We supply makers of small robot arms and service robots, and several of them keep asking for a hand they can fit to their own machines. I want us to make one: a soft, five-fingered left hand, about human size, with 18 axes of motion, counting those that only give. It should carry 2 kg by a handle hooked in its four fingers, make a fist in 1.5 s or less, and feel touch in every fingertip. It will work near people and get bumped, so the fingers must give and spring back. Expect about 100 a year. It's a premium product, but finger shapes will change from year to year, so don't tie us to them.

It bolts to the standard small tool flange, ISO 9409-1-31.5-4-M5 (four M5 on a 31.5 mm circle, 20 mm pilot, 5 mm dowel, flange 40 mm across). Keep it under 700 g and, with the hand open and the thumb in, under 280 mm long and 135 mm wide. The arm gives 24 V and no more than 50 W, and customers talk to it by CAN, UART or I2C. When the arm's stop opens, drive power must go, whatever our controller is doing. It works indoors at about 25 °C and gets splashed with water, but never goes under. Holding its load for an hour, it mustn't get hotter than 50 °C. A worn finger must be replaceable without scrapping the others.

We have the usual robotics workshop: mills and lathes, sheet work, several kinds of printer, a bench for wiring and bonding, and outside firms for moulding, casting, plating, boards and catalogue parts. Nothing printed here can stand taller than 165 mm.

The designer's answer:

## What 2 kg asks of a finger

Four fingers share 2 kg, so each takes 4.9 N. The handle lies in the crook above the knuckle. In the middle finger that is 25.6 mm from the knuckle's pivot: 4.9 × 25.6 = 0.126 N m, the highest of the four. The little finger needs about 0.115 N m. A fist means bending each finger by about 90° three times, within 1.5 s.

## Fingers that give

| Option | At the brief's limits | Result |
|---|---|---|
| Hard links on pins | 18 axes need 18 hinges with return springs, and a side knock goes straight into the pins | loses |
| Air bellows | 0.126 N m from a 150 mm² chamber on a 5 mm lever needs 170 kPa, plus a pump and valves; the arm gives only 24 V | loses |
| Elastomer lattice pulled by a cord | bends without pins and springs back by itself | chosen |
| One servo per driven axis | 16 × 21 g instead of 7 × 21 g adds 189 g: 769 g | over 700 g |
| Seven servos in palm and wrist stub | 147 g | chosen |

Each finger has three bending lengths and one cord. The lengths curl together until the finger meets the work, then go on one by one. With four thumb axes and the sideways give of index and little finger, that makes 18.

## Keeping a soft finger its own length

A lattice that bends at 13 to 16 N of cord can't also carry 71 N end-on without shortening. Two close-wound steel coils, 1.6 mm across and 9.4 mm apart, therefore run through each finger and the thumb's upper part, and take the thrust turn on turn. They also resist sideways bending. When a slack index or little finger is pushed 20° aside, it tips over one coil and the other opens by 9.4 × 0.35 = 3.3 mm, then draws it back.

The knuckle's cord lies 8 mm from the axis and the neutral line 1.1 mm, which leaves a 6.9 mm lever. A curled cord pulls toward the skin. At each wall crossing on its way, a 0.4 mm spring-steel yoke rings a ceramic eyelet and both coils, so this load bypasses the rubber and the cord slides on none of it.

## A thumb whose drives don't fight

The thumb's base bends two ways, and its curling cord must cross it. A bare cord would bend the base too, so it runs in a 2.8 mm steel conduit, which is also the base's spine. Five yokes tie the other three cords to it. The swing has a pair of cords on one spool: the rubber gives no return force at rest, so the second cord holds the thumb against its own grip. That makes eight cords on seven servos.

## Torque from servo to knuckle

The cord lies at 3.5 mm on the spool. The servo's rated 0.17 N m gives 49 N, and its 0.25 N m limit, kept for 2 s, gives 71 N.

- **Middle finger:** friction over 140° of wrap divides 49 N by 1.34, and the shut lattices take 13 N. (36 − 13) × 6.9 = 0.16 N m, against 0.126.
- **Little finger:** (35 − 16) × 6.9 = 0.13 N m, against 0.115. This is the thinnest margin.
- **Speed:** a fist takes 27 mm of cord, or 444° of spool. At 450°/s that is 1.0 s, and about 1.1 s against the lattices. The thumb's 45° swing out of the way comes first and adds 0.2 s.
- **Spool:** with 270° left on to spare the knot, 714° lie in a groove that takes 990° in one layer.

The spools ride on the servos' own bearings.

## Pieces and how they are made

Sixteen different lattices at 100 hands a year, with shapes that change, don't justify moulds, and their cells would need cores from all round. The whole hand is 252 mm tall, so digits and palm are printed apart.

| Piece | Material | Process and what it asks |
|---|---|---|
| Lattices | elastomer resin, 50 to 55 Shore A | resin print, upright: sloping walls carry themselves and the bore drains |
| Fingertips | elastomer resin, 95 Shore A | resin print; supports only on the bonded face |
| Palm shell, cover, roots, guards | tough resin | resin print, which allows curved cord ducts |
| Thumb band | hard resin | resin print, channels upright |
| Yokes | stainless spring steel 301, 0.4 mm | laser-cut, tumbled, painted |
| Servo frame | copper, 3 mm | laser-cut, drilled, tapped, nickel-plated |
| Base plate, flange adapter | aluminium 6061-T6 | milled, anodised; round pocket corners |
| Spools | aluminium 6061-T6 | turned, broached for the spline |
| Cord anchors | aluminium 7075-T6 | turned |
| Conduit ferrules | stainless 303 | turned |
| Gaskets | silicone sponge | laser-cut |
| Control board | FR4 | six layers, varnished |

Servos, eyelets, PTFE liners, O-rings, film force sensors, connectors and screws are bought.

## Heat, water and the stop

Seven servos that hold, and the board, make about 4.8 W. The closed shell sheds an estimated 0.135 W/K. The copper frame leads another 0.1 W/K into the base plate and the arm: 4.8 / 0.235 = 20 K. A plastic frame would lose that second path.

Sponge gaskets, 1.5 mm squeezed to 1, close the cover and base. Each digit's root has an O-ring, and the liners are packed with grease.

Drive power has its own pin, fed through the arm's stop contact. Nothing on the board can feed the servo rail from the logic pin. Each servo has a three-core lead. Each fingertip's sensor lead lies in waves down the bore, for slack, and ends in its own plug on the frame.

## Building it, and changing one finger

1. Button the yokes into the lattices, then stack and bond each digit from the tip down, threading coils and lead.
2. Plug the digits into the palm. One M2 screw from the back holds each.
3. Screw in the frame. Each servo then enters from the back with its guard, spool and cord.
4. Tie the cords at the fingertips and thumb band, slide in base and board, plug in the leads, and close the cover.
5. Bolt the adapter to the arm, put the hand over it, and tighten two M4 screws from the back.

To change a finger, take the hand off its adapter, take off the cover, free the finger's cord and sensor plug, and undo its screw.

## Against the brief

| Target | Verdict |
|---|---|
| 2 kg on a handle | met on torque in all four knuckles; the whole load path is to be tested |
| 18 axes | met: 16 driven, 2 passive |
| Fist in 1.5 s | met by calculation for the four fingers, about 1.3 s with the thumb's swing; closing the thumb again isn't in that sum and must be timed before release |
| Touch in every fingertip | one sensor each, under 95 Shore A resin; the lightest touch it feels is to be tested |
| Gives and springs back | little finger 20° sideways by geometry, and index too once the thumb is swung 15° out; middle and ring have no sideways axis, and no finger has a range toward its back: how far they give there must be worked out, and their spines or cords made to yield if it's too little; return to be tested |
| Under 700 g | 580 g by estimate, which leaves 120 g for the brakes; to be weighed with them |
| 280 × 135 mm | met, 252 × 120 mm; wider once the thumb swings out |
| Flange | met by the adapter: four M5 on 31.5 mm, 19.98 mm pilot, 5 mm dowel |
| 24 V, 50 W | 42 W with all servos stalled, which leaves 8 W for the brakes, but only 6 W through the one 2 A ground pin; their draw is to be checked |
| CAN, UART, I2C | met on pins: 2 for 24 V and 3 × 2 for data leave 1 of 9 for ground; the links are to be tried on the first board |
| Stop removes drive power | met: the stop contact opens the servo rail's only feed |
| Safe near people in a stop | missed: without drive power the fingers can drop the load |
| Splashes | to be tested |
| 50 °C | to be tested with the brakes; 45 °C estimated without them |
| Finger replaced alone | met: one screw, cord and plug each; the thumb has four cords |
| Prints under 165 mm | met; the shell is the tallest at 128 mm |
| 100 a year, shapes open to change | met, no moulds |
| Premium cost | not costed |

I accept these weak spots, except where one is called open:

- The thumb presses with only about 2 N for long, by estimate, and must swing aside before the index curls fully. Curled empty, its tip stops on its own band at about 76° of the knuckle's 90°.
- With a servo at its limit and the cells shut, the coil wire reaches an estimated 860 MPa of 900 allowed, and the conduit's wire 880. Margins of 4% and 2% are too thin for an estimate, so this is open: lower the 0.25 N m limit, which the 2 kg doesn't need, or work the stress out with the wire's tolerances. Both need a life test.
- There are no sensors at the joints, so a finger's shape against the work isn't known.
- Grease in the liners is there against splashes, but isn't a seal under water, and two of the thumb's cords enter without a liner. That way in is open: both need a greased sleeve or a wiper before the splash test.

I don't accept this one: without drive power the fingers open, so a stop can drop the load on someone, and the drive pin may not stay live to prevent it. Before release the palm must make room for brakes on the four finger drives, which hold 2 kg with the power off, can be freed by hand and stay shut in a long hold, since the 50 °C limit leaves only 25 × 0.235 − 4.8 = 1.1 W to keep them open; they add to the 580 g and the 42 W. The model still has neither these brakes nor the room for them.

design.py (build123d, millimetres) builds the pieces and their assembly, and ends with product, the parts list, where each made piece names the folder of its shop programs. Its other words: bodies: what moves as one, the first standing still; joins: how the copies of a body hold; joints: a tree, each at 0 in the pose drawn; flexible: thin and springy; couples: gears, screws, belts and cables; cables: drawn only; order: each copy with the way it comes from, and how far; show: about six seconds of the product at work; stands: false if it is held, hung or bolted down; mounted: what a wall, door or bench holds; carries: the load of its use; yearly: how many are made in a year; spec: the ratings, loads, sizes and flows of such a product; drives: what moves each axis; tools: tool points with their payload. Part 1 of 3:

FILE: design.py
"""FlexHand: a soft left hand with five lattice digits, 18 axes, and eight tendons on seven servos."""

import math
from collections import namedtuple
from functools import cache

from build123d import *


# ---------------------------------------------------------------- digits
# A station is a section across a digit: where its axis passes, its lean toward +x and its nod toward the palm side,
# how far the skin stands from the axis, how full the section is (2 an ellipse, 5 nearly square), the bore,
# and the tendon's distance from the axis.
Station = namedtuple("Station", "x y z lean nod left right front back full bore cord")
# A zone lies between two stations: its length in half cells, 1 if it starts with a node in front, its cells all round,
# and the rows (part of its length, left, right, front, back) at which the skin swells.
Zone = namedtuple("Zone", "steps node around swell", defaults=[6, ()])
# spans: the first and last station of each bending lattice. tip: rows (height, left, right, front, back).
# pad: the angle from the front to the side that the digit curls to. recess: its height in the tip, and its angle.
Digit = namedtuple("Digit", "stations zones spans tip pad recess")

RIB = 1.2
TIP_ROWS, PALM_ROWS, FAIRING = 20, 28, 1
CELL_AT_BORE, CELL_AT_SKIN = 0.74, 0.81  # a cell's share of the pitch: walls of 0.7 at the bore and 1.2 at the skin
ROOT_Z, ROOT_Y = 129, -3.5  # depths along y

INDEX = Digit(
    [Station(-36.6, ROOT_Y, ROOT_Z, 0, 0, 12.4, 12.1, 11, 16, 3, 6, 8),
     Station(-35.7, ROOT_Y, 162.5, 0, 0, 11.2, 11.2, 10.5, 11, 2.6, 6, 7.5),
     Station(-37, -4.7, 182.3, -3, 5, 10.7, 10.6, 10, 10, 2.2, 6, 7),
     Station(-37.8, -6, 194.7, -3, 7, 10.2, 10.2, 9.5, 9.5, 2.1, 5.5, 6.5),
     Station(-38.9, -8.5, 211.8, -1, 9, 9.6, 9.6, 8.5, 8.5, 2.1, 5.5, 5.3)],
    [Zone(9, 1, 6, [(0.6, 11.4, 11.5, 11, 13.5)]), Zone(6, 0), Zone(4, 0), Zone(5, 0)],
    {"knuckle": (0, 1), "middle": (1, 3), "end": (3, 4)},
    [(7.5, 9.4, 9.3, 8.8, 8), (12, 8.4, 8.5, 8.2, 7.4), (16, 7.2, 7.2, 6.8, 6.4), (19.3, 5.4, 5.2, 4.8, 4.9), (21.3, 3.9, 3.8, 3.3, 3.5), (22.2, 2.5, 2.5, 2.3, 2.3)],
    0, (17.3, 0))
MIDDLE = Digit(
    [Station(-12.2, ROOT_Y, ROOT_Z, 0, 0, 11.3, 11.3, 11, 16.5, 5, 6, 8),
     Station(-12.2, ROOT_Y, 169.8, 0, 0, 11.2, 11.2, 10.5, 11.5, 3, 6, 7.5),
     Station(-12.9, -5, 189.6, -2, 6, 10.4, 10.4, 10.3, 10.3, 2.2, 6, 7),
     Station(-13.5, -7.5, 209.3, -1, 8, 10.1, 10.1, 9.7, 9.7, 2.1, 5.5, 6.5),
     Station(-14, -10.5, 227.4, 0, 10, 9.7, 9.7, 8.7, 8.7, 2.1, 5.5, 5.3)],
    [Zone(11, 1, 6, [(0.55, 11.3, 11.3, 11, 14.5)]), Zone(6, 0), Zone(6, 0, 6, [(0.55, 10.3, 10.8, 10, 10)]), Zone(5, 0)],
    {"knuckle": (0, 1), "middle": (1, 3), "end": (3, 4)},
    [(7.5, 9.5, 9.2, 9, 8.2), (12.7, 9.3, 8.8, 8.6, 7.7), (16.6, 8.3, 8.1, 7.4, 6.8), (20.3, 6.2, 6.2, 5.3, 5.3), (22.7, 4.2, 4.4, 3.6, 3.7), (23.8, 2.5, 2.6, 2.3, 2.3)],
    0, (17.5, 0))
RING = Digit(
    [Station(10.6, ROOT_Y, ROOT_Z, 0, 0, 10.5, 10.5, 11, 16, 5, 6, 8),
     Station(10.5, ROOT_Y, 162, 0, 0, 10.3, 10.3, 10.3, 11, 3, 6, 7.5),
     Station(10.8, -5, 181.8, 1, 6, 10.1, 10.1, 10.2, 9.8, 2.2, 6, 7),
     Station(11.3, -7.5, 200.9, 1, 8, 9.9, 9.9, 9.5, 9.5, 2.1, 5.6, 6.5),
     Station(11.7, -10.5, 218.6, 1, 10, 9.6, 9.6, 8.5, 8.5, 2.1, 5.5, 5.3)],
    [Zone(9, 1, 6, [(0.55, 10.4, 10.5, 11, 14)]), Zone(6, 0), Zone(6, 0, 6, [(0.45, 10.4, 10.4, 10, 10)]), Zone(5, 0)],
    {"knuckle": (0, 1), "middle": (1, 3), "end": (3, 4)},
    [(7.5, 9, 9.4, 8.8, 8), (12.7, 8.7, 9.1, 8.5, 7.6), (17, 8, 8.7, 7.4, 6.8), (20.5, 6.3, 7.1, 5.4, 5.4), (22.6, 4.3, 4.8, 3.7, 3.8), (23.6, 2.6, 2.8, 2.3, 2.3)],
    0, (19.6, 0))
LITTLE = Digit(
    [Station(32.8, ROOT_Y, ROOT_Z, 0, 0, 10.7, 11.7, 10.5, 15, 3, 6, 8),
     Station(32, ROOT_Y, 150.3, 0, 0, 9.9, 10, 10.4, 10.1, 2.8, 6, 7.5),
     Station(32.4, -4.3, 162.3, 4, 5, 9.8, 9.8, 10.1, 8.9, 2.2, 5.5, 7),
     Station(34.6, -6.8, 183.2, 4, 8, 9.3, 9.3, 9.7, 7.7, 2.1, 5, 6.5),
     Station(35.5, -8.4, 193.9, 4, 10, 9, 9, 8, 8, 2.1, 5, 4.8)],
    [Zone(6, 0, 6, [(0.5, 10.3, 11.5, 10.5, 13)]), Zone(4, 0), Zone(6, 0), Zone(3, 0)],
    {"knuckle": (0, 1), "middle": (1, 3), "end": (3, 4)},
    [(7, 8.6, 8.5, 8.4, 7.6), (12, 8.1, 8.1, 8.1, 7.1), (16, 7.3, 7.2, 6.9, 6.3), (19.5, 5.6, 5.6, 5, 4.9), (21.7, 3.8, 4, 3.4, 3.5), (22.7, 2.4, 2.6, 2.3, 2.3)],
    0, (17, 0))
THUMB = Digit(
    [Station(-27, -7, 65.4, -19, 0, 7.6, 40, 12.5, 14, 2.3, 5, 0),
     Station(-35, -8, 78.3, -31, 0, 9.2, 42, 14, 14, 2.3, 5, 0),
     Station(-44.3, -9, 93.2, -26, 0, 11.2, 42, 13, 13, 2.3, 5, 0),
     Station(-49.2, -9.3, 100.2, -20, 0, 12.6, 38, 12.6, 13, 2.3, 6, 6),
     Station(-58.3, -10.5, 120.8, -26, 0, 12, 14.5, 11.5, 11.5, 2.2, 6, 8),
     Station(-62.4, -11.5, 133.5, -18, 0, 10.8, 12.5, 10.5, 10.5, 2.1, 6, 7.5),
     Station(-63.7, -12.5, 152.6, -10, 0, 10, 10.4, 9.8, 9.8, 2.1, 6, 6.5)],
    [Zone(4, 0, 8), Zone(5, 0, 8), Zone(0, 0, 8), Zone(6, 1, 8, [(0.4, 15, 30, 12.4, 12.7)]), Zone(4, 0), Zone(6, 0, 6, [(0.55, 12, 11, 10.5, 10.5)])],
    {"root": (0, 1), "mound": (1, 2), "knuckle": (3, 5), "end": (5, 6)},
    [(7.2, 7.7, 10, 9.8, 9.8), (14.2, 7.2, 8.1, 9, 9), (19.2, 6.4, 6, 7.3, 7.3), (22.7, 5.6, 3.6, 5.2, 5.2), (24.6, 4.7, 1.3, 3.3, 3.3), (25.4, 3.6, -0.4, 1.7, 1.7)],
    60, (17, 150))
DIGITS = {"Index": INDEX, "Middle": MIDDLE, "Ring": RING, "Little": LITTLE, "Thumb": THUMB}
FINGERS = ["Index", "Middle", "Ring", "Little"]
MOUND_REACH = 30
BAND = 2  # the thumb's solid zone
MOUND_RIB, MOUND_RIB_TAPER = 2.2, 4  # the rib across the middle of the mound: its thickness on the axis, and the angle by which it widens toward the rim
# The ranges of the equivalent hinges
CURLS = {**{name: {"knuckle": 90, "middle": 90, "end": 82} for name in FINGERS}, "Thumb": {"knuckle": 90, "end": 85}}
SPREADS, MOUND_RANGES = {"Index": 20, "Little": 20}, {"opposition": 76, "swing": 45}
# Hardness in Shore A of each digit's lattices, and of the tips
SHORES, TIP_SHORE = {"Index": 55, "Middle": 55, "Ring": 55, "Little": 50, "Thumb": 50}, 95
# The tension with which each tendon bends its empty lattices through their whole range, N
SPRINGS = {"Index": 15, "Middle": 13, "Ring": 14, "Little": 16, "Thumb": 18, "opposition": 17, "swing": 17}
CORD_FRICTION = 0.12  # braided polyethylene on polished alumina and on PTFE

# Two close-wound coils of 0.4 stainless spring wire run side by side through each digit, and are bonded at both ends: in its hard root or band, and in its tip.
# They carry the cord's thrust turn on turn, and keep the digit from bending sideways. A coil tips about its inner edge, which is the neutral line.
# Their tightest curl is 14 in radius
SPINE_D, SPINE_WIRE, SPINE_HOLE_D, SPINE_GAUGE, SPINE_SHIFT, SPINE_IN_TIP, SPINE_IN_ROOT, SPINE_LEAD_IN = 1.6, 0.4, 1.8, 9.4, 0.5, 10, 4.3, 0.3
NEUTRAL = SPINE_SHIFT + (SPINE_D - SPINE_WIRE) / 2
# The thumb's flexor crosses the mound in a lined Bowden conduit, close-wound of 0.7 stainless spring wire. So it neither pulls on the mound nor slackens as that moves,
# and the conduit is the mound's spine. It tips about a line CONDUIT_TIPS from the middle of its holes in the yokes, and stands off the axis by as much
CONDUIT_D, CONDUIT_HOLE_D, CONDUIT_WAY_D, CONDUIT_TIPS = 2.8, 3.1, 3.8, 0.9
# Each end of the conduit is bonded in a steel ferrule, which spreads the thrust of the thumb's cords over 24 mm2 of resin:
# 5.6 MPa with three servos at their rating, and 8.2 at their limit
FERRULE_D, FERRULE_L, FERRULE_BORE, FERRULE_FLOOR, FERRULE_CHAMFER, FERRULE_SEAT, FERRULE_PLAY = 6, 3, 2.9, 1, 0.3, 1.2, 0.1
# The tendons that move the mound, where they cross its three stations. Swing and adductor are a pair on one spool, which pays out the one as it winds in the other.
# The adductor holds the thumb against its own grip. The pair lies on the opposition's neutral line, and the opposition's cord on theirs
SWING_LEVER = 5.5
MOUND_CORDS = {"opposition": [(0, -8), (0, -10), (0, -10.3)], "swing": [(-SWING_LEVER, -CONDUIT_TIPS)] * 3, "adductor": [(SWING_LEVER, -CONDUIT_TIPS)] * 3}
# From eyelet to eyelet they cross the mound's walls in plain holes. Its hubs and the sensor's lead make way for the conduit
MOUND_HOLE_D, MOUND_HUB, MOUND_LEAD = 1.8, (6, -7), (0, -4.5)
# Their ways through the band to the anchors in its back, from its lower face, and the angle by which each anchor's recess is turned outward
BAND_WAYS = {"opposition": [(-2.4, -9.7, 3.1), (-5.9, -6.3, 4), (-7, -1.5, 4.7), (-7.8, 3.2, 4.8)], "swing": [(-4.9, 1.6, 3), (-3.6, 7.5, 4)],
             "adductor": [(5.1, 1.4, 2.7), (3.3, 4.8, 3), (2.2, 7.5, 3)]}
BAND_TURNS = {"opposition": 25}
# The swing's anchor draws the pair taut: it is turned in a round well, and drops into a shallow seat in its floor at every half turn
WELL_D, WELL_SEAT = 5.2, 0.6
# A cord slides on no elastomer, but in ceramic eyelets
CORD_D, CHANNEL_D, RIB_HOLE_D, EYELET_D, EYELET_BORE, EYELET_L, EYELET_R, EYELET_HOLE_D = 0.8, 1.4, 1.8, 2, 1, 2.5, 0.35, 2.1
# In a curl the cord pulls each eyelet toward the skin, with up to 35 N. In every crossing of two walls on its way, a yoke of spring strip rings the eyelet
# and both coils, and takes that load straight to the coils at under 400 MPa: the elastomer only spaces the yokes.
# They lie edge-on deep in the cells, and have the resin's colour. By size, the cord's distance from the axis
YOKES = {"Long": 8, "Medium": 7, "Short": 6}
YOKE_SIZES = {**{name: {"knuckle": "Long", "middle": "Medium", "end": "Short"} for name in FINGERS}, "Thumb": {"knuckle": "Long", "end": "Medium"}}
YOKE_T, YOKE_W, YOKE_EYE_D, YOKE_FILLET, YOKE_PLAY = 0.4, 3.4, 2.2, 1.2, 0.05
YOKE_WAY = -30  # the cell beside the crossing, through which a yoke is buttoned into its pocket: the rubber gives 1.5 each side
# The mound's yokes tie its three cords to the conduit in the same way, and keep it from kinking: one in the middle rib, and two more in each length
MOUND_YOKE_HUB_D, MOUND_YOKE_LEAD_D, MOUND_YOKES, MOUND_YOKE_PITCH = 5.6, 1.8, 2, 5
WALL_PITCH, EYELET_SUNK, EYELET_PAST_PIVOT, EYELET_UNDER_RIB = 7, 0.7, 9, 5
HUB_PLAY, HUB_H, HUB_TAPER, LEAD_HOLE_D = 0.15, 1, 0.4, 1.2
KEY_W, KEY_OUT = 1.2, 1.3
# A digit's root: a plate, a block under it that its screw draws against the back of its pocket, and a plug with an O-ring.
# The thumb's is wider, since two cords pass through its plug
PLATE_T, BLOCK_W, BLOCK_FRONT, BLOCK_BACK, BLOCK_R, BLOCK_DEPTH, BLOCK_PLAY = 1.4, 13, 4.6, 5.5, 3, 5.8, 0.15
ROOT_DEPTH, ROOT_PLUG_PLAY, RING_ID, THUMB_RING_ID, RING_CORD, RING_STRETCH, RING_ROOM, RING_GROOVE_W, RING_DEPTH = 9.6, 0.2, 6, 8, 1.5, 0.2, 1.2, 2, 7.6
ROOT_SCREW_DEPTH, ROOT_SCREW_WALL, ROOT_LEAD_IN = 3.5, 1.8, 0.4
THUMB_BLOCK_X, THUMB_BLOCK_W, THUMB_BLOCK_FRONT, BLOCK_CHAMFER, THUMB_WAY_PLAY = 3.3, 11.4, 5.6, 0.6, 0.3
ROOT_PLUG_X, ROOT_LEAD_ENDS = {"Index": 1.9, "Thumb": THUMB_BLOCK_X}, {"Index": (1, 0), "Thumb": (THUMB_BLOCK_X, -1.9)}
RECESS_W, RECESS_H, KNOT_W, KNOT_H, END_HOLE_D = 4.6, 3, 2.2, 4.4, 2.8
ANCHOR_D, ANCHOR_L, ANCHOR_CHAMFER, WAIST_D, WAIST_W, ANCHOR_OUT = 2.8, 4.2, 0.3, 1.6, 1.3, 1.2
SENSOR_W, SENSOR_L, SENSOR_T, SENSOR_Z, SENSOR_TILT, SENSOR_WALL = 6, 7, 0.4, 5, 5, 0.7
LEAD_GROOVE_X, LEAD_GROOVE_Y, LEAD_GROOVE_W, LEAD_Z = 2.4, -2.4, 1, 3.3
LEAD_WAVE, LEAD_WAVE_L = 1.7, 5.8  # the sensor's lead lies in waves in the bore, which give it 5 to 10 of slack
NAIL = [(5.7, -5.6, 2), (8.2, -7.2, 5), (14.2, -7.8, 6.2), (20.2, -7.1, 5.4), (23.2, -6.3, 3.6), (24.4, -5.4, 1.8)]  # height, its face's x, half width

# ---------------------------------------------------------------- palm and stub
# Rows: height, left, right, front, back, fullness
PALM = [(0, -31.8, 31.8, -22, 24, 2.6, 0), (12, -31.8, 31.7, -22, 24, 2.6, 0), (23, -31.8, 31.5, -21.7, 23.6, 2.6, 0),
        (34, -31.8, 31.1, -21.2, 23, 2.7, 0), (44, -31.9, 30.7, -20.5, 22.3, 2.8, 0), (53, -32.5, 30.3, -20, 21.8, 2.9, 0),
        (61, -33.7, 30.4, -20.4, 21.6, 3.1, 0.4), (69, -36.2, 31.4, -21.6, 21.6, 3.3, 1.5), (77, -38.2, 32.5, -22.2, 21.6, 3.55, 3.1),
        (85, -40.2, 35, -22, 21.6, 3.75, 4.1), (93, -42.2, 39.9, -21.3, 21.6, 3.9, 4.2), (101, -44.2, 42.4, -20.2, 21.3, 4.05, 3.5),
        (110, -46.2, 43.6, -18.6, 20.2, 4.3, 2.4), (120, -48, 44.3, -16.6, 17.3, 4.9, 1.1), (ROOT_Z + RIB / 2, -49, 44.7, -14.8, 13.3, 6, 0)]
WIDEST_Y, HOLLOW_X, HOLLOW_W = 1, 5, 17
WALL = 2.2
# The rim round the thumb's mound: x, z, y at the skin, and how far the wall behind it slants outward for each mm of depth
RIM = [(-9.3, 55, -20, 0.35), (-11.8, 63, -20.3, 0.35), (-14.3, 71, -21, 0.4), (-17.3, 80, -21.5, 0.65), (-20.8, 90, -21, 0.8), (-24.8, 100, -19.5, 0.8),
       (-29.7, 110, -17, 0.8), (-36.3, 119, -14.5, 0.65), (-41.8, 125.5, -12.5, 0.45), (-46, 131, -11, 0.3), (-47.5, 145, -11, 0.3)]
SLIT = 1
RIM_SLIT, RIM_TAIL_Z, GROOVE_DEPTH = 1.1, 62.5, 1.5
YOKE_GROOVE_AT, YOKE_GROOVE_D = (8.2, -0.2), 4.4  # in the frame of the mound's rib
PALM_HOLE_D = 2.5
INNER_HOLES, OUTER_HOLES = [(-5, 110), (-1, 70.5)], [(40, 108), (28, 69)]
WRIST_SLOTS, WRIST_SLOT_L, WRIST_SLOT_W = [(-27.2, 54.3), (29.2, 53.5)], 6.4, 1.1
NOTCHES, NOTCH_W, NOTCH_H = [-19.5, 31], 4.5, 1.6
CREASES = [[(-19, 127), (-17, 123), (-14, 118), (-10.6, 112), (-8, 106)], [(-32.5, 118), (-26.5, 116), (-20, 113.5), (-14, 110)],
           [(-14, 78.5), (-11.5, 83), (-7, 86.5), (-4, 91.5), (-2.5, 98.5)], [(29, 98), (31.5, 95.8), (33.6, 92.8), (34.8, 89)],
           [(11.5, 58), (18, 58.5), (23, 59.2), (26, 60.7)], [(11, 103.5), (11.8, 101), (13, 98.5), (14.5, 96)]]
CREASE_R, CREASE_DEPTH = 0.6, 0.3

# ---------------------------------------------------------------- back cover and its seal
SEAM_Y, COVER_TOP, COVER_GAP, ROOF_Z = 2.5, 120.6, 0.7, 117.5
COVER_LIFT = 0.6  # it goes on above the base gasket, and is then drawn down onto it
FLANGE_FRONT, FLANGE_BACK = -3.5, 6.5
SOCKET_WALL = 3.4
OPENING = [(26, 0), (26, 27.7), (21.6, 31.7), (21.6, 38), (23.4, 40), (23.4, 52), (21.6, 54), (21.6, 70.5), (28, 76), (30.2, 82), (33, 90), (35, 100),
           (35, ROOF_Z), (-35.6, ROOF_Z), (-35.6, 113), (-29, 107), (-26.8, 82), (-18.3, 72), (-18.3, 58.6), (-27.3, 55), (-27.3, 47),
           (-23, 42.5), (-23, 30.7), (-26, 27.7), (-26, 0)]
GASKET_T, GASKET_GAP, GASKET_W = 1.5, 1, 2.2
COVER_SCREWS = [(26.6, 35), (26.4, 60), (40.4, 116), (-41.5, 115), (-35.2, 94), (-27.8, 36)]
COVER_SEAT_Y, COUNTERBORE_D, COLUMN_D, PILLAR_D = 7, 4.4, 6.8, 5.4
INSERT_L, INSERT_PLAY, INSERT_FLOOR = 4, 0.2, 1.5

# ---------------------------------------------------------------- base plate
BASE_L, BASE_W, BASE_T, BASE_Z, BASE_PLAY, BASE_CHAMFER = 58, 40, 8.8, 2.2, 0.3, 0.4
LEDGE_W, LEDGE_TOP, LOBE_D, PAD_D, GASKET_PLAY = 3.2, 14.5, 9, 4.8, 0.2
BASE_SCREW_X, BASE_SCREW_Y, BASE_CLEAR_D, BASE_SEAT_D, BASE_SEAT_Z = 20.5, 11.3, 3.4, 6, 3.3
POST_X, POST_Y, POST_D, POST_THREAD, POST_DRILL = 10, 11, 5, 5, 6.2
LUG_X, LUG_W, LUG_T, LUG_R, LUG_TOP, LUG_SCREW_Z, LUG_CLEAR_D = 21.7, 5.4, 3, 0.5, 24, 20.8, 2.7

# ---------------------------------------------------------------- flange adapter
# It fits a tool flange to ISO 9409-1-31.5-4-M5 and is bolted on first, with the arm's dowel and four low-head screws DIN 7984 M5 x 10.
# The hand is put over it, and two screws from the back draw it against the wall of its pocket in the base plate.
MOUNT_PCD, MOUNT_CLEAR_D, MOUNT_SEAT_D, MOUNT_SEAT_DEPTH, DOWEL_D = 31.5, 5.5, 9, 3.8, 5
PILOT_D, PILOT_H = 19.98, 2  # 20 h7; the arm's flange, 40 across, enters the stub's skirt by as much
ADAPTER_W, ADAPTER_T, ADAPTER_R, ADAPTER_EAR_R, ADAPTER_FILLET, ADAPTER_PLAY = 33, 7, 5.4, 5, 5.5, 0.1
CLAMP_X, CLAMP_CLEAR_D, CLAMP_THREAD, CLAMP_DRILL, CLAMP_WINDOW_D = 3.9, 4.3, 10, 12, 7.8

# ---------------------------------------------------------------- board
BOARD_L, BOARD_W, BOARD_T, BOARD_Z, BOARD_HOLE_D, BOARD_PLAY = 51, 37, 1.6, 15.5, 2.2, 0.7
HEADER_PITCH, HEADER_W, HEADER_H, PLUG_W, PLUG_H, PLUG_IN, PLUG_GRIP = 1.25, 3.2, 4.2, 2.2, 4.5, 3, 0.05  # PicoBlade 53047 and 51021
HEADERS = {"Index": (-16, 10.4), "Middle": (-15, 5.4), "Ring": (16, 10.4), "Little": (15, 5.4), "Thumb": (-8.4, 5.4), "opposition": (8.4, 5.4), "swing": (-1.8, 5.4)}
SENSOR_HEADER = (-7.6, 15.5)
# The host's elbow socket, push-pull size 0, stands on the board and looks out through the back cover
SOCKET_AT, SOCKET_BLOCK, SOCKET_BLOCK_H, SOCKET_AXIS_H, SOCKET_PIN_PITCH, SOCKET_PIN_HOLE_D = (2.5, 13), 10, 11, 6.3, 2.54, 0.8
SOCKET_D, SOCKET_HOLE_D, SOCKET_PITCH, SOCKET_THREAD_L, SOCKET_NUT_T = 9, 9.2, 0.6, 5, 2
SOCKET_FLANGE_D, SOCKET_FLANGE_T, SOCKET_SEAT_Y, SOCKET_NUT_Y, SOCKET_PAD_D = 12.4, 1, 20.6, 22.8, 14
SERVO_LEAD_D, SENSOR_LEAD_D = 1, 0.5

# ---------------------------------------------------------------- drives
# The frame is half-hard copper: it is the servos' way for heat into the base plate and the arm
FRAME_Y, FRAME_T, FRAME_R, FRAME_CLEAR_D = 0.4, 3, 0.8, 2.4
FRAME = [(19, 20.1), (24.6, 20.1), (24.6, 27.7), (21, 31.2), (21, 38.5), (22.8, 40.5), (22.8, 51.5), (21, 53.5), (21, 70.8), (27.4, 76.4), (29.6, 82.3),
         (32.4, 90.2), (34.4, 100), (34.4, 114.3), (-33, 114.3), (-33, 111.4), (-28.4, 107.3), (-26.2, 82.2), (-17.7, 72.2), (-17.7, 58.2), (-21.5, 56.6),
         (-21.5, 49.5), (-25, 49.5), (-25, 45.5), (-22.4, 42.8), (-22.4, 30.4), (-24.6, 27.7), (-24.6, 20.1), (-19, 20.1), (-19, 26.2), (19, 26.2)]
# A servo goes through its window from the back, with its spool, guard and cord, and its ears lie on the frame's back: each comes out alone
CASE_L, CASE_W, CASE_H, SHAFT_IN, WINDOW_PLAY = 23, 12, 22, 6, 0.3
EAR_L, EAR_T, EAR_PITCH, CASE_TOP, CAP_D, CAP_H, PORT_Z, CASE_SCREW_X, CASE_THREAD = 32, 1.6, 28, 9.1, 9, 1.8, -9.5, 10.5, 4
SPLINE_D, SPLINE_ROOT_D, SPLINE_TEETH, SPLINE_L = 4, 3.5, 20, 3.2
PAYLOAD_KG, CROOKS = 2, {"Index": 1, "Middle": 1, "Ring": 1, "Little": 2}  # the stations at which a handle lies
SERVO_STALL, SERVO_RATED, SERVO_SPEED = 0.5, 0.17, 450  # N m, N m, degrees a second at 7.4 V
SERVO_LIMIT, LIMIT_SECONDS = 0.25, 2  # N m: each servo's torque limit; after so long above its rated torque it falls back to that, and holds
SUPPLY_VOLTS, SERVO_VOLTS, SERVO_AMPS = 24, 7.4, 0.7
# The groove takes 990 degrees of cord in one layer; a shut finger has 714 on it
CORD_R, FLANGE_D, FLANGE_T, GROOVE_W, SPOOL_Z, SPLINE_LEAD_IN = 3.5, 9.8, 0.7, 3, 11.2, 0.4
KNOT_HOLE_D, KNOT_HOLE_R, KNOTS_APART = 1, 3.7, 40
GUARD_GAP, GUARD_PLAY, GUARD_D, GUARD_WALL, GUARD_TAIL_W, GUARD_TAIL_T, GUARD_HEAD_D = 0.2, 0.1, 12.2, 0.9, 6.5, 1.6, 4.5
# The arcs of a guard's wall, from and to, for the fingers' spools and for the thumb's. Their round ends stand clear of every cord that leaves
FINGER_WALLS, THUMB_WALLS = [(168, 203), (302, 448)], [(118, 358)]
WASHER_T = 0.3
# A tendon runs straight from its spool into a liner, which lies in a curved duct of the shell between a shoulder and the digit's root
LINER_D, LINER_BORE, LINER_PLAY, LINER_SHOULDER, DUCT_BOSS_D = 2, 1, 0.2, 0.8, 5
DEAD_WRAP = 270  # degrees of cord that stay on a spool with the hand open, and spare the knot
# Each tendon: its servo's shaft (x, z), the way the case points, the hand of the wrap on the spool, and the mouth of its duct
Tendon = namedtuple("Tendon", "shaft way wrap mouth")
TENDONS = {"Index": Tendon((-17, 102.5), -90, -1, (-32.6, -11, 116)), "Middle": Tendon((-4.5, 97), -90, -1, (-11.3, -11, 117)),
           "Ring": Tendon((8, 97), -90, 1, (10.8, -11, 117)), "Little": Tendon((20.5, 99), -90, 1, (30.7, -11, 116.5)),
           "Thumb": Tendon((-12, 38.5), 90, -1, None), "opposition": Tendon((13, 45.5), 90, 1, (-9, -14, 55.5)),
           "swing": Tendon((0.5, 43), 90, 1, (-23.5, -10.8, 51))}
CORDS = {**TENDONS, "adductor": TENDONS["swing"]._replace(wrap=-1, mouth=None)}
LINED = [name for name, tendon in TENDONS.items() if tendon.mouth]
# Each digit's sensor plugs into a socket on the frame's back: x, z, and the angle from upright at which its mouth looks
DIGIT_SOCKETS = {"Index": (-26, 102, 0), "Middle": (6.2, 111.2, -90), "Ring": (19.5, 111.8, -90), "Little": (30, 102, 0), "Thumb": (-21.3, 43.5, 0)}
# The leads' ways: places, some with the way that the lead runs there
SERVO_LEADS = {"Index": [[(-16, 14.6, 72)], [(-18.2, 14.6, 57.2), (-1, 0, -2)], [(-19.6, 14.6, 50), (0, 0, -1)], [(-19.6, 13.5, 35), (0, 0, -1)]],
               "Middle": [[(-9, 12.5, 68)], [(-18, 12.4, 56.8), (-1, 0, -1)], [(-19.8, 11.5, 50), (0, 0, -1)], [(-19.4, 9.5, 34), (0, 0, -1)]],
               "Ring": [[(13, 12.9, 71)], [(20.5, 12.9, 63), (0, 0, -1)], [(20.5, 12.9, 38), (0, 0, -1)]],
               "Little": [[(20.5, 11, 70)], [(20.5, 9.5, 60), (0, 0, -1)], [(20.5, 9, 38), (0, 0, -1)]],
               "Thumb": [[(-10.2, 9.6, 28), (1, -2, 0)]], "opposition": [[(10.7, 9.6, 31.5)]], "swing": [[(-0.8, 9.2, 31.4), (-1, -3, -1)]]}
TO_THE_SOCKET = {"Index": [[(-30.5, -1.5, 115.9), (1, 2, 0)], [(-27.5, 3.6, 115.4), (1, 2, -1)]], "Middle": [[(-9, -1, 115.9), (1, 2, 0)], [(-6.5, 4.5, 115), (1, 1, -1)]],
                 "Ring": [[(10.6, -0.5, 115.9), (0, 1, 0)], [(10.6, 4, 115.3), (0, 1, -1)]], "Little": [[(31.8, -0.5, 115.9), (0, 1, 0)], [(30.8, 3.6, 115.4), (0, 2, -1)]],
                 "Thumb": [[(-19.8, -6.4, 53.8), (-1, 4, -1)], [(-23.1, -0.4, 53), (-1, 5, 0)], [(-23.2, 3.4, 52.6), (0, 2, -1)]]}
DOWN_THE_BACK = [[(-4.5, 17.4, 74), (0, 0, -1)], [(-6, 17.4, 33), (0, 0, -1)]]
SENSOR_HARNESS = {"Index": [[(-25.4, 12, 95)], [(-22, 16.8, 87)], *DOWN_THE_BACK], "Middle": [[(9.5, 10, 110.5)], [(6, 17.1, 105), (-1, 0, -2)], *DOWN_THE_BACK],
                  "Ring": [[(22, 11, 111)], [(15, 17.1, 106)], *DOWN_THE_BACK], "Little": [[(29, 12, 96)], [(25.5, 17.1, 89.5), (-3, 1, -2)], *DOWN_THE_BACK],
                  "Thumb": [[(-21.2, 9, 38.5)], [(-19.5, 15, 34)], [(-12, 16.5, 29.5)]]}

SPOOL_T, BARREL_D = 2 * FLANGE_T + GROOVE_W, 2 * CORD_R - CORD_D
KNOT_LANE = SPOOL_T - FLANGE_T - CORD_D / 2  # the cord starts beside the outer flange, and moves in by its own width each turn
CASE_MIDDLE = CASE_L / 2 - SHAFT_IN
NEAR_EAR, FAR_EAR = CASE_MIDDLE - EAR_PITCH / 2, CASE_MIDDLE + EAR_PITCH / 2
LEDGE_Z = BASE_T + GASKET_GAP
BASE_SCREWS = [(i * BASE_SCREW_X, j * BASE_SCREW_Y) for j in (-1, 1) for i in (-1, 1)]
POSTS = [(i * POST_X, j * POST_Y) for j in (-1, 1) for i in (-1, 1)]
LUG_Y = FRAME_Y + FRAME_T + LUG_T / 2 - WIDEST_Y  # behind the frame, so that base and board slide out backward
POCKET_DEPTH, CLAMP_Z = PILOT_H + ADAPTER_T - BASE_Z, PILOT_H + ADAPTER_T / 2
SOCKET_Z, SOCKET_SEAT = BASE_Z + BOARD_Z + BOARD_T + SOCKET_AXIS_H, SOCKET_SEAT_Y - WIDEST_Y - SOCKET_AT[1]
BASE = Pos(0, WIDEST_Y, BASE_Z)
ON_BASE, UNDER_TOP = (Align.CENTER, Align.CENTER, Align.MIN), (Align.CENTER, Align.CENTER, Align.MAX)


# ================================================================ digits
def frame(s):
    """A station's place: z along the digit, -y toward the front."""
    return Pos(s.x, s.y, s.z) * Rot(0, s.lean, 0) * Rot(s.nod, 0, 0)


def between(a, b, part):
    return Station(*(p + (q - p) * part for p, q in zip(a, b)))


def polar(angle, radius, z=0.0):
    """A point at an angle from the front (-y) toward +x."""
    return Vector(radius * math.sin(math.radians(angle)), -radius * math.cos(math.radians(angle)), z)


def spot(place, point=(0, 0, 0)):
    return (place * Pos(point)).position


def heading(place, way=(0, 0, 1)):
    return spot(place, way) - spot(place)


def oval(left, right, front, back, full, count=20):
    """Points round a full oval, each quarter with half axes of its own."""
    points = []
    for k in range(count):
        c, s = math.cos(math.radians(97 + 360 * k / count)), math.sin(math.radians(97 + 360 * k / count))
        reach = (abs(c) ** full + abs(s) ** full) ** (-1 / full)
        points.append(Vector((right if c > 0 else left) * reach * c, (back if s > 0 else front) * reach * s))
    return points


def closed(points):
    return Wire([Edge.make_spline(points, periodic=True, parameters=list(range(len(points) + 1)))])


def even(rows, count):
    """Rows at even steps, on curves that pass through the given ones and never overshoot them."""
    steps = [math.hypot(b[0] - a[0], max(abs(v - u) for u, v in zip(a[1:5], b[1:5]))) for a, b in zip(rows, rows[1:])]
    rates = [[(v - u) / h for u, v in zip(a, b)] for a, b, h in zip(rows, rows[1:], steps)]
    slopes = [rates[0], *([2 * p * q / (p + q) if p * q > 0 else 0 for p, q in zip(a, b)] for a, b in zip(rates, rates[1:])), rates[-1]]
    out = []
    for i in range(count):
        run, k = i * sum(steps) / (count - 1), 0
        while k < len(steps) - 1 and run > steps[k]:
            run, k = run - steps[k], k + 1
        t, h = run / steps[k], steps[k]
        out.append([(1 + 2 * t) * (1 - t) ** 2 * a + t * (1 - t) ** 2 * h * p + t * t * (3 - 2 * t) * b + t * t * (t - 1) * h * q
                    for a, b, p, q in zip(rows[k], rows[k + 1], slopes[k], slopes[k + 1])])
    return out


def section(s):
    return closed(oval(s.left, s.right, s.front, s.back, s.full))


def rod(start, end, d, past=0.0, end_d=None):
    """A round bar, straight or tapered, that runs past both its ends."""
    run = Vector(end) - Vector(start)
    plane = Plane(Vector(start) - run.normalized() * past, z_dir=run)
    if end_d in (None, d):
        return Solid.make_cylinder(d / 2, run.length + 2 * past, plane)
    return Solid.make_cone(d / 2, end_d / 2, run.length + 2 * past, plane)


def pipe(path, d):
    return Solid.sweep(Face(Wire.make_circle(d / 2, Plane(path @ 0, z_dir=path % 0))), path)


def cords(digit, k):
    """Where the tendons cross station k, in its own frame."""
    if digit is THUMB and k <= BAND:
        return {"flexor": Vector(CONDUIT_TIPS, 0), **{name: Vector(places[k]) for name, places in MOUND_CORDS.items()}}
    return {"flexor": polar(digit.pad, digit.stations[k].cord)}


def cord_at(digit, k, name="flexor", z=0.0):
    return spot(frame(digit.stations[k]), cords(digit, k)[name] + Vector(0, 0, z))


def spines(pad=0):
    """Where the two spine coils cross a station, in its own frame."""
    return [polar(pad, SPINE_SHIFT) + polar(pad + 90, side * SPINE_GAUGE / 2) for side in (-1, 1)]


def spine_sockets(digit, depth):
    """The sockets in which the coils are bonded, from z = 0 to depth, each with its lead-in."""
    step = math.copysign(SPINE_LEAD_IN, depth)
    return [hole for at in spines(digit.pad) for hole in (rod(at - Vector(0, 0, step), at + Vector(0, 0, depth), SPINE_HOLE_D),
                                                          rod(at - Vector(0, 0, step), at + Vector(0, 0, 2 * step), SPINE_HOLE_D + 4 * SPINE_LEAD_IN, 0, SPINE_HOLE_D - 2 * SPINE_LEAD_IN))]


def yoke_size(digit, span):
    return next(YOKE_SIZES[name][span] for name in DIGITS if DIGITS[name] is digit)


def lattice_yokes(digit, span):
    """The middle of each yoke in one lattice, at the height of a crossing on the pad's side and in line with the coils. Its nose points to -y."""
    first, last = digit.spans[span]
    start, end, places = spot(frame(digit.stations[first])), spot(frame(digit.stations[last])), []
    for k in range(first, last):
        zone = digit.zones[k]
        for j in range(1, zone.steps):
            if (round(digit.pad * zone.around / 180) + j + zone.node) % 2:
                level = frame(between(*digit.stations[k:k + 2], j / zone.steps))
                run = (spot(level) - start).dot(heading(level)) / (end - start).dot(heading(level))
                places.append(Location(start + (end - start) * run, level.orientation) * Rot(0, 0, digit.pad))
    return places


def lattice_eyelets(digit, span):
    """The eyelets in those yokes: each has z along the coils and -y out of the digit."""
    low, high = (spot(frame(digit.stations[k])) for k in digit.spans[span])
    return [Plane(spot(place, (0, -YOKES[yoke_size(digit, span)])), x_dir=(high - low).cross(heading(place, (0, -1, 0))), z_dir=high - low).location
            for place in lattice_yokes(digit, span)]


def yoke_pocket(reach):
    """The flat room for a yoke. It ends under the skin."""
    with BuildPart() as pocket:
        with BuildSketch():
            r = YOKE_W / 2 + YOKE_PLAY
            half = [(r, -reach - r), (SPINE_GAUGE / 2 + r, -reach / 2 - r), (SPINE_GAUGE / 2 + r, r - SPINE_SHIFT)]
            Polygon(*half, *((-x, y) for x, y in half[::-1]), align=None)
        extrude(amount=YOKE_T / 2 + YOKE_PLAY, both=True)
    return pocket.part


def yoke(reach):
    with BuildPart() as plate:
        with BuildSketch() as outline:
            nose = Vector(0, -reach)
            for at in spines():
                with Locations((at + nose) / 2):
                    SlotCenterToCenter((at - nose).length, YOKE_W, rotation=math.degrees(math.atan2((at - nose).Y, at.X)))
            fillet(outline.vertices().sort_by_distance((0, -reach / 2))[0], YOKE_FILLET)
        extrude(amount=YOKE_T)
        with Locations(*spines()):
            Hole(SPINE_HOLE_D / 2)
        with Locations(nose):
            Hole(YOKE_EYE_D / 2)
    return plate.part


def make_long_yoke():
    return yoke(YOKES["Long"])


def make_medium_yoke():
    return yoke(YOKES["Medium"])


def make_short_yoke():
    return yoke(YOKES["Short"])


def mound_yoke_outline(play=0.0):
    at, width = cords(THUMB, 1), YOKE_W + 2 * play
    with BuildSketch() as outline:
        with Locations((at["swing"] + at["adductor"]) / 2):
            SlotCenterToCenter(2 * SWING_LEVER, width)
        with Locations(at["opposition"] / 2):
            SlotCenterToCenter(at["opposition"].length, width, rotation=90)
        with Locations(at["flexor"]):
            Circle(MOUND_YOKE_HUB_D / 2 + play)
    return outline.sketch


def make_mound_yoke():
    with BuildPart() as plate:
        with BuildSketch():
            add(mound_yoke_outline())
        extrude(amount=YOKE_T)
        for name, at in cords(THUMB, 1).items():
            with Locations(at):
                Hole((YOKE_EYE_D if name in MOUND_CORDS else CONDUIT_HOLE_D) / 2)
        with Locations(MOUND_LEAD):
            Hole(MOUND_YOKE_LEAD_D / 2)
    return plate.part


def make_ferrule():
    with BuildPart() as ferrule:
        with BuildSketch(Plane.XZ):
            r, c = FERRULE_D / 2, FERRULE_CHAMFER
            Polygon((CHANNEL_D / 2 + c, 0), (r, 0), (r, FERRULE_L - c), (r - c, FERRULE_L), (FERRULE_BORE / 2 + c, FERRULE_L), (FERRULE_BORE / 2, FERRULE_L - c),
                    (FERRULE_BORE / 2, FERRULE_FLOOR), (CHANNEL_D / 2, FERRULE_FLOOR), (CHANNEL_D / 2, c), align=None)
        revolve(axis=Axis.Z)
    return ferrule.part


def ferrule_place(k):
    """In the frame of the mound's first or last station: the floor of a ferrule's seat, with z pointing into the mound."""
    return Pos(cords(THUMB, k)["flexor"]) * Rot(180 * (k == BAND), 0, 0) * Pos(0, 0, -FERRULE_SEAT)


def ferrule_seat(k, play=FERRULE_PLAY):
    return ferrule_place(k) * Solid.make_cylinder((FERRULE_D + play) / 2, FERRULE_L + play)


@cache
def conduit_line():
    """The conduit as it lies at rest: from the mouth of one ferrule through the rib to that of the other."""
    low, high = (frame(THUMB.stations[k]) * ferrule_place(k) * Pos(0, 0, FERRULE_L) for k in (0, BAND))
    return Edge.make_spline([spot(low), cord_at(THUMB, 1), spot(high)], [heading(low), heading(high, (0, 0, -1))], scale=False)


def conduit_way(place):
    """The way that the conduit runs where it passes a yoke."""
    return conduit_line().tangent_at(spot(place, cords(THUMB, 1)["flexor"]))


def mound_yokes(span):
    """The middle of each yoke inside one of the mound's lengths, from the lowest up. They are strung on the conduit, parallel to the rib."""
    line, middle = conduit_line(), cord_at(THUMB, 1)
    steps = range(-MOUND_YOKES, 0) if span == "root" else range(1, MOUND_YOKES + 1)
    return [Pos(line @ (line.param_at_point(middle) + k * MOUND_YOKE_PITCH / line.length) - middle) * frame(THUMB.stations[1]) for k in steps]


def mound_pocket():
    """The flat room in which such a yoke is turned into its place. It ends under the skin."""
    with BuildPart() as pocket:
        with BuildSketch():
            at, r = cords(THUMB, 1), YOKE_W / 2 + YOKE_PLAY
            half = [(r, at["opposition"].Y - r), (SWING_LEVER + r, at["swing"].Y - r), (SWING_LEVER + r, MOUND_YOKE_HUB_D / 2 + YOKE_PLAY)]
            Polygon(*half, *((-x, y) for x, y in half[::-1]), align=None)
        extrude(amount=YOKE_T / 2 + YOKE_PLAY, both=True)
    return pocket.part


def skin(digit, first, last, home):
    """The digit's outer body between two ribs."""
    stations, rows = digit.stations, []
    for k in range(first, last):
        rows.append(stations[k])
        for part, left, right, front, back in digit.zones[k].swell:
            rows.append(between(stations[k], stations[k + 1], part)._replace(left=left, right=right, front=front, back=back))
    rows.append(stations[last])
    return Solid.make_loft([home * frame(s) * section(s) for s in rows])


def cells(digit, k, home):
    """The diamond cells of zone k. They taper to the bore, and leave walls that twist left and right about it, and half a rib at each end."""
    zone, a, b = digit.zones[k], digit.stations[k], digit.stations[k + 1]
    levels = [home * frame(between(a, b, j / zone.steps)) for j in range(zone.steps + 1)]
    half, out = 180 / zone.around, []
    reach = min(max(a.left, a.right, a.front, a.back, b.left, b.right, b.front, b.back), MOUND_REACH) + 5
    ends = ((0.27 * min(a.bore, b.bore), CELL_AT_BORE), (reach, CELL_AT_SKIN))
    for j, level in enumerate(levels):
        for angle in ((2 * i + (j + zone.node) % 2) * half for i in range(zone.around)):
            way, rims = heading(level, polar(angle, 1)), []
            for depth, share in ends:
                middle = spot(level) + way * depth

                def corner(place, turn):
                    ray = heading(place, polar(angle + turn, 1))
                    return middle + (spot(place) + ray * ((middle - spot(place)).dot(way) / ray.dot(way)) - middle) * share

                right, left = corner(level, half), corner(level, -half)
                if 0 < j < zone.steps:
                    rim = [right, corner(levels[j + 1], 0), left, corner(levels[j - 1], 0)]
                else:
                    apex = corner(levels[1 if j == 0 else j - 1], 0)
                    rise = RIB / 2 / abs((apex - middle).dot(heading(level)))
                    rim = [right + (apex - right) * rise, apex, left + (apex - left) * rise]
                rims.append(Wire.make_polygon(rim))
            out.append(Solid.make_loft(rims, ruled=True))
    return out


def hub(digit, k, play=0.0):
    """The tapered hub on which the piece above station k is centred, with a key at the back; with play, the room for it"""
    radius, height = digit.stations[k].bore / 2 - HUB_PLAY + play, RIB / 2 + HUB_H + play
    turn = digit.zones[k].node * 180 / digit.zones[k].around if k < len(digit.zones) else 0
    with BuildPart() as part:
        with BuildSketch(Plane.XZ):
            Polygon((0, -0.2), (radius, -0.2), (radius, RIB / 2), (radius - HUB_TAPER, height), (0, height), align=None)
        revolve(axis=Axis.Z)
        with Locations(Rot(0, 0, turn) * Pos(0, 0, -0.1)):
            Box(KEY_W + 2 * play, radius + KEY_OUT, RIB - 0.1 + play, align=(Align.CENTER, Align.MIN, Align.MIN))
    return Pos(MOUND_HUB) * part.part if digit is THUMB and k <= BAND else part.part


def lattice(digit, span):
    """A length of a digit from rib to rib, built on its first station. It ends in two closed flanges, each half a rib."""
    first, last = digit.spans[span]
    low, high = digit.stations[first], digit.stations[last]
    home = frame(low).inverse()
    top = home * frame(high)
    with BuildPart() as part:
        add(skin(digit, first, last, home))
        add(rod((0, 0, -1), spot(top, (0, 0, -RIB)), low.bore, 0, high.bore), mode=Mode.SUBTRACT)
        with Locations(Rot(0, 0, digit.zones[first].node * 180 / digit.zones[first].around)):  # the slot for the key of the hub below
            Box(KEY_W + 2 * HUB_PLAY, low.bore / 2 + KEY_OUT, 2 * RIB, align=(Align.CENTER, Align.MIN, Align.CENTER), mode=Mode.SUBTRACT)
        row = [home * place for place in lattice_eyelets(digit, span)]  # the eyelets' seats, and the cord's way from them through the flanges
        foot, head = spot(row[0], (0, 0, -EYELET_L / 2)), spot(row[-1], (0, 0, EYELET_L / 2))
        add(rod(foot, head, EYELET_HOLE_D, EYELET_R), mode=Mode.SUBTRACT)
        add([rod(cords(digit, first)["flexor"], foot, RIB_HOLE_D, 1), rod(head, spot(top, cords(digit, last)["flexor"]), RIB_HOLE_D, 1)], mode=Mode.SUBTRACT)
        add([rod(at, spot(top, at), SPINE_HOLE_D, 1) for at in spines(digit.pad)], mode=Mode.SUBTRACT)
        add([cell for k in range(first, last) for cell in cells(digit, k, home)], mode=Mode.SUBTRACT)
        with Locations(*(home * place for place in lattice_yokes(digit, span))):
            add(yoke_pocket(YOKES[yoke_size(digit, span)]), mode=Mode.SUBTRACT)
        add(top * hub(digit, last))
        with Locations(top):
            Cylinder(LEAD_HOLE_D / 2, 4 * RIB, mode=Mode.SUBTRACT)
        if digit is THUMB and span == "knuckle":
            add(home * beyond_rim(-RIM_SLIT), mode=Mode.INTERSECT)
    return part.part


def mound_rib():
    """In the frame of the mound's middle station: the wedge that the cells leave standing."""
    with BuildPart() as wedge:
        with BuildSketch(Plane.XZ):
            half = [(x, MOUND_RIB / 2 + x * math.tan(math.radians(MOUND_RIB_TAPER / 2))) for x in (-MOUND_REACH / 2, 2 * MOUND_REACH)]
            Polygon(*((x, -z) for x, z in half), *half[::-1], align=None)
        extrude(amount=2 * MOUND_REACH, both=True)
    return wedge.part

def mound_lattice(span):
    """One of the mound's two lengths. At one end it meets the other, with a yoke between them, and at the other end a ferrule."""
    first, last = THUMB.spans[span]
    home, outer = frame(THUMB.stations[first]).inverse(), 0 if first == 0 else BAND
    top, middle, end = (home * frame(THUMB.stations[k]) for k in (last, 1, outer))
    inner = [home * place for place in mound_yokes(span)]
    outward = -1 if span == "root" else 1

    def way(near, far, d):
        """A hole that runs from the rib through each yoke to the ferrule's end of the length."""
        points = [spot(middle, near), *(spot(place * Pos(near), (0, 0, outward * EYELET_L / 2)) for place in inner[::outward]), far]
        return [rod(a, b, d, EYELET_SUNK) for a, b in zip(points, points[1:])]

    with BuildPart() as part:
        add(skin(THUMB, first, last, home))
        add(rod((0, 0, -1), spot(top, (0, 0, -RIB)), THUMB.stations[first].bore), mode=Mode.SUBTRACT)
        add([*way(cords(THUMB, 1)["flexor"], spot(end * ferrule_place(outer), (0, 0, FERRULE_L)), CONDUIT_WAY_D), *way(MOUND_LEAD, spot(end, MOUND_LEAD), LEAD_HOLE_D),
             end * ferrule_seat(outer, 2 * HUB_PLAY), hub(THUMB, first, HUB_PLAY)], mode=Mode.SUBTRACT)
        for name, places in MOUND_CORDS.items():  # its eyelets' seats, and its way through the walls
            add([*(place * Pos(places[1]) * rod((0, 0, -EYELET_L / 2), (0, 0, EYELET_L / 2), EYELET_HOLE_D, EYELET_R) for place in (middle, *inner)),
                 *way(places[1], spot(end, places[outer]), MOUND_HOLE_D)], mode=Mode.SUBTRACT)
        add([cell - middle * mound_rib() for cell in cells(THUMB, first, home)], mode=Mode.SUBTRACT)
        with BuildSketch(Plane(middle)):
            add(mound_yoke_outline(HUB_PLAY))
        extrude(amount=YOKE_T / 2 + YOKE_PLAY, both=True, mode=Mode.SUBTRACT)
        with Locations(*inner):
            add(mound_pocket(), mode=Mode.SUBTRACT)
        add(top * hub(THUMB, last))
        add(home * beyond_rim(-RIM_SLIT), mode=Mode.INTERSECT)
    return part.part


def recess(depth):
    """The pocket for a tendon's anchor, with room for the knot in its middle; it runs from z = 0 to depth."""
    with BuildPart() as pocket:
        with BuildSketch():
            RectangleRounded(RECESS_W, RECESS_H, 0.5)
            Ellipse(KNOT_W / 2, KNOT_H / 2)
        extrude(amount=depth)
    return pocket.part


def tip_recess(digit):
    """In the tip's frame: the recess's floor, with z pointing out of it."""
    height, angle = digit.recess
    return Pos(0, 0, height) * Rot(0, 0, angle) * Pos(0, ANCHOR_D / 2 - ANCHOR_OUT, 0) * Rot(90, 0, 0)


def tip_anchor(digit):
    return tip_recess(digit) * Pos(0, (ANCHOR_D - RECESS_H) / 2, ANCHOR_D / 2) * Rot(0, 90, 0)


def tip_sensor(digit):
    """In the tip's frame: the lower edge of the force sensor's back. A wall parts its slot from the tendon's channel."""
    return Rot(0, 0, digit.pad) * Pos(0, -digit.stations[-1].cord - CHANNEL_D / 2 - SENSOR_WALL) * Rot(-SENSOR_TILT, 0, 0) * Pos(0, 0, SENSOR_Z)


def lead_groove(digit):
    """In the tip's frame: the corners of the groove in its base that takes the sensor's lead round the tendon to the hub."""
    mouth = -digit.stations[-1].cord - CHANNEL_D / 2 - SENSOR_WALL - SENSOR_T / 2
    return [spot(Rot(0, 0, digit.pad), at) for at in ((LEAD_GROOVE_X, mouth), (LEAD_GROOVE_X, LEAD_GROOVE_Y), (0, 0))]


def tip(digit):
    s, last = digit.stations[-1], len(digit.stations) - 1
    with BuildPart() as part:
        rows = even([(0, s.left, s.right, s.front, s.back), *digit.tip], TIP_ROWS)
        add(Solid.make_loft([Pos((right - left) / 2, 0, height) * closed(oval((left + right) / 2, (left + right) / 2, front, back, s.full)) for height, left, right, front, back in rows]))
        if digit is THUMB:
            add(Solid.make_loft([Pos(face + half / 2.4, 0, height) * closed(oval(half / 2.4, half / 2.4, half, half, 2.6)) for height, face, half in even(NAIL, TIP_ROWS)]))
        else:
            with Locations((0, 0, digit.recess[0])):
                Cylinder(END_HOLE_D / 2, 10, align=ON_BASE, mode=Mode.SUBTRACT)
        add(hub(digit, last, HUB_PLAY), mode=Mode.SUBTRACT)
        add(spine_sockets(digit, SPINE_IN_TIP), mode=Mode.SUBTRACT)
        add(tip_recess(digit) * recess(12), mode=Mode.SUBTRACT)
        add(rod(cords(digit, last)["flexor"], spot(tip_anchor(digit)), CHANNEL_D, 1), mode=Mode.SUBTRACT)
        with Locations(tip_sensor(digit) * Pos(0, 0, SENSOR_L + 0.3)):  # the sensor's slot and the groove for its lead
            Box(SENSOR_W + 0.5, SENSOR_T + 0.3, 20, align=(Align.CENTER, Align.MAX, Align.MAX), mode=Mode.SUBTRACT)
        with BuildSketch():
            corners = lead_groove(digit)
            for a, b in zip(corners, corners[1:]):
                with Locations((a + b) / 2):
                    SlotCenterToCenter((b - a).length, LEAD_GROOVE_W, rotation=math.degrees(math.atan2((b - a).Y, (b - a).X)))
        extrude(amount=SENSOR_Z, mode=Mode.SUBTRACT)
    return part.part


def band_recess(name):
    """In the band's frame: the floor of the recess in its back in which a mound tendon ends, with z pointing out of it"""
    return Pos(BAND_WAYS[name][-1]) * Rot(0, 0, BAND_TURNS.get(name, 0)) * Rot(-90, 0, 0)


def band_way(name):
    """In the band's frame: the curved channel from its lower face to that recess. The cord doesn't slide in it."""
    start, end = cords(THUMB, BAND)[name] - Vector(0, 0, 0.5), band_recess(name) * Pos(0, 0, 0.5)
    return Edge.make_spline([start, *map(Vector, BAND_WAYS[name][:-1]), spot(end)], [Vector(0, 0, 1), heading(end)], scale=False)


def band_flexor():
    """The flexor's way through the band: from just behind the ferrule to the upper face."""
    return cord_at(THUMB, BAND, z=FERRULE_SEAT + EYELET_SUNK), cord_at(THUMB, BAND + 1)


def make_thumb_band():
    low, high = THUMB.stations[BAND:BAND + 2]
    home = frame(low).inverse()
    top = home * frame(high)
    with BuildPart() as band:
        add(Solid.make_loft([section(low), top * section(high)]))
        add(top * hub(THUMB, BAND + 1))
        add(hub(THUMB, BAND, HUB_PLAY), mode=Mode.SUBTRACT)
        add(rod(MOUND_LEAD, spot(top, (0, 0, RIB)), LEAD_HOLE_D, 1.5), mode=Mode.SUBTRACT)
        add([ferrule_seat(BAND), home * rod(*band_flexor(), EYELET_HOLE_D, 2)], mode=Mode.SUBTRACT)
        add([top * hole for hole in spine_sockets(THUMB, -SPINE_IN_ROOT)], mode=Mode.SUBTRACT)
        for name in MOUND_CORDS:
            add([band_recess(name) * recess(10), pipe(band_way(name), CHANNEL_D)], mode=Mode.SUBTRACT)
        add(band_recess("swing") * rod((0, 0, WELL_SEAT), (0, 0, 10), WELL_D), mode=Mode.SUBTRACT)
        add(home * beyond_rim(-RIM_SLIT), mode=Mode.INTERSECT)
    return band.part


def root_frame(name):
    return frame(DIGITS[name].stations[0])


def block_x(name):
    return THUMB_BLOCK_X if name == "Thumb" else 0


def root_block(name, play=0.0, top=-0.5):
    """In the root's frame: its block, or with play the pocket for it, which it touches at the back."""
    width, front = (THUMB_BLOCK_W, THUMB_BLOCK_FRONT) if name == "Thumb" else (BLOCK_W, BLOCK_FRONT)
    with BuildPart() as block:
        with BuildSketch(Plane.XY.offset(top)):
            with Locations((block_x(name), BLOCK_BACK)):
                RectangleRounded(width + 2 * play, front + BLOCK_BACK + 2 * play, BLOCK_R, align=(Align.CENTER, Align.MAX))
        extrude(amount=-top - BLOCK_DEPTH - play)
        chamfer(block.edges().group_by(Axis.Z)[0], BLOCK_CHAMFER)
    return block.part


def root_plug(name):
    return Pos(ROOT_PLUG_X.get(name, 0), 0)


def ring_seat_r(name):
    return ((THUMB_RING_ID if name == "Thumb" else RING_ID) + RING_STRETCH) / 2


def root_insert(name):
    """In the root's frame: the mouth of its insert, with z pointing to the back."""
    return facing_back(block_x(name), BLOCK_BACK, -ROOT_SCREW_DEPTH)


def root_screw(name):
    """The seat of the screw that holds a root, with z pointing to the back."""
    return root_frame(name) * root_insert(name) * Pos(0, 0, ROOT_SCREW_WALL)


def root_lead(name):
    """In the root's frame: the ends of the hole in which the sensor's lead is potted."""
    return Vector(MOUND_LEAD) if name == "Thumb" else Vector(0, 0, RIB / 2 + HUB_H), Vector(*ROOT_LEAD_ENDS.get(name, (0, 0)), -ROOT_DEPTH)


def slit_x(name, side):
    """The edge of a finger's root plate: half a slit from the middle between two fingers."""
    k = FINGERS.index(name) + side
    if not 0 <= k < len(FINGERS):
        return 70 * side
    a, b = sorted((DIGITS[name].stations[0], DIGITS[FINGERS[k]].stations[0]))
    return (a.x + a.right + b.x - b.left - side * SLIT) / 2


def thumb_plate(play=0.0):
    """In the root's frame: the plate under the thumb's mound."""
    with BuildPart() as plate:
        add(Solid.extrude(Face(section(THUMB.stations[0])), (0, 0, -PLATE_T)))
        add(root_frame("Thumb").inverse() * beyond_rim(play - RIM_SLIT), mode=Mode.INTERSECT)
    return plate.part


def root(name):
    """The hard root on which a digit is bonded. One screw holds it in the palm, so that a worn digit is changed alone."""
    digit, home = DIGITS[name], root_frame(name).inverse()
    with BuildPart() as part:
        if digit is THUMB:
            add(thumb_plate())
        else:
            add(home * palm_body())
            with Locations(home * Pos(slit_x(name, -1), 0, ROOT_Z)):
                Box(slit_x(name, 1) - slit_x(name, -1), 60, PLATE_T, align=(Align.MIN, Align.CENTER, Align.MAX), mode=Mode.INTERSECT)
            if name == "Index":
                add(home * beyond_rim(0), mode=Mode.SUBTRACT)
        add([hub(digit, 0), root_block(name)])
        with BuildSketch(Plane.XZ) as profile:
            r, groove = ring_seat_r(name) + RING_ROOM - ROOT_PLUG_PLAY / 2, (RING_GROOVE_W / 2 - RING_DEPTH, -RING_GROOVE_W / 2 - RING_DEPTH)
            Polygon((0, -ROOT_DEPTH), (r - ROOT_LEAD_IN, -ROOT_DEPTH), (r, ROOT_LEAD_IN - ROOT_DEPTH), (r, groove[1]), (ring_seat_r(name), groove[1]),
                    (ring_seat_r(name), groove[0]), (r, groove[0]), (r, -PLATE_T - 1), (0, -PLATE_T - 1), align=None)
        add(root_plug(name) * revolve(profile.sketch, Axis.Z, mode=Mode.PRIVATE))
        with Locations(root_insert(name)):
            Cylinder((3 + INSERT_PLAY) / 2, INSERT_L, align=UNDER_TOP, mode=Mode.SUBTRACT)
        add(rod(*root_lead(name), LEAD_HOLE_D, 0.5), mode=Mode.SUBTRACT)
        for cord, at in cords(digit, 0).items():  # the eyelets' seats, and the way through the thumb's plug for the two cords that have no liner
            with Locations(at):
                if digit is not THUMB or cord in LINED:
                    Cylinder(EYELET_HOLE_D / 2, 2 * PLATE_T + 0.2, mode=Mode.SUBTRACT)
                    continue
                Cylinder(CHANNEL_D / 2, ROOT_DEPTH, align=UNDER_TOP, mode=Mode.SUBTRACT)
                with Locations((0, 0, -ROOT_DEPTH), *([(0, 0, 0)] if cord == "adductor" else [])):
                    Cylinder(EYELET_HOLE_D / 2, 2 * EYELET_L, mode=Mode.SUBTRACT)
        add(ferrule_seat(0) if digit is THUMB else spine_sockets(digit, -SPINE_IN_ROOT), mode=Mode.SUBTRACT)
    return part.part


def make_index_root():
    return root("Index")


def make_index_knuckle_lattice():
    return lattice(INDEX, "knuckle")


def make_index_middle_lattice():
    return lattice(INDEX, "middle")


def make_index_end_lattice():
    return lattice(INDEX, "end")


def make_index_tip():
    return tip(INDEX)


def make_middle_root():
    return root("Middle")


def make_middle_knuckle_lattice():
    return lattice(MIDDLE, "knuckle")


def make_middle_middle_lattice():
    return lattice(MIDDLE, "middle")


def make_middle_end_lattice():
    return lattice(MIDDLE, "end")


def make_middle_tip():
    return tip(MIDDLE)


def make_ring_root():
    return root("Ring")
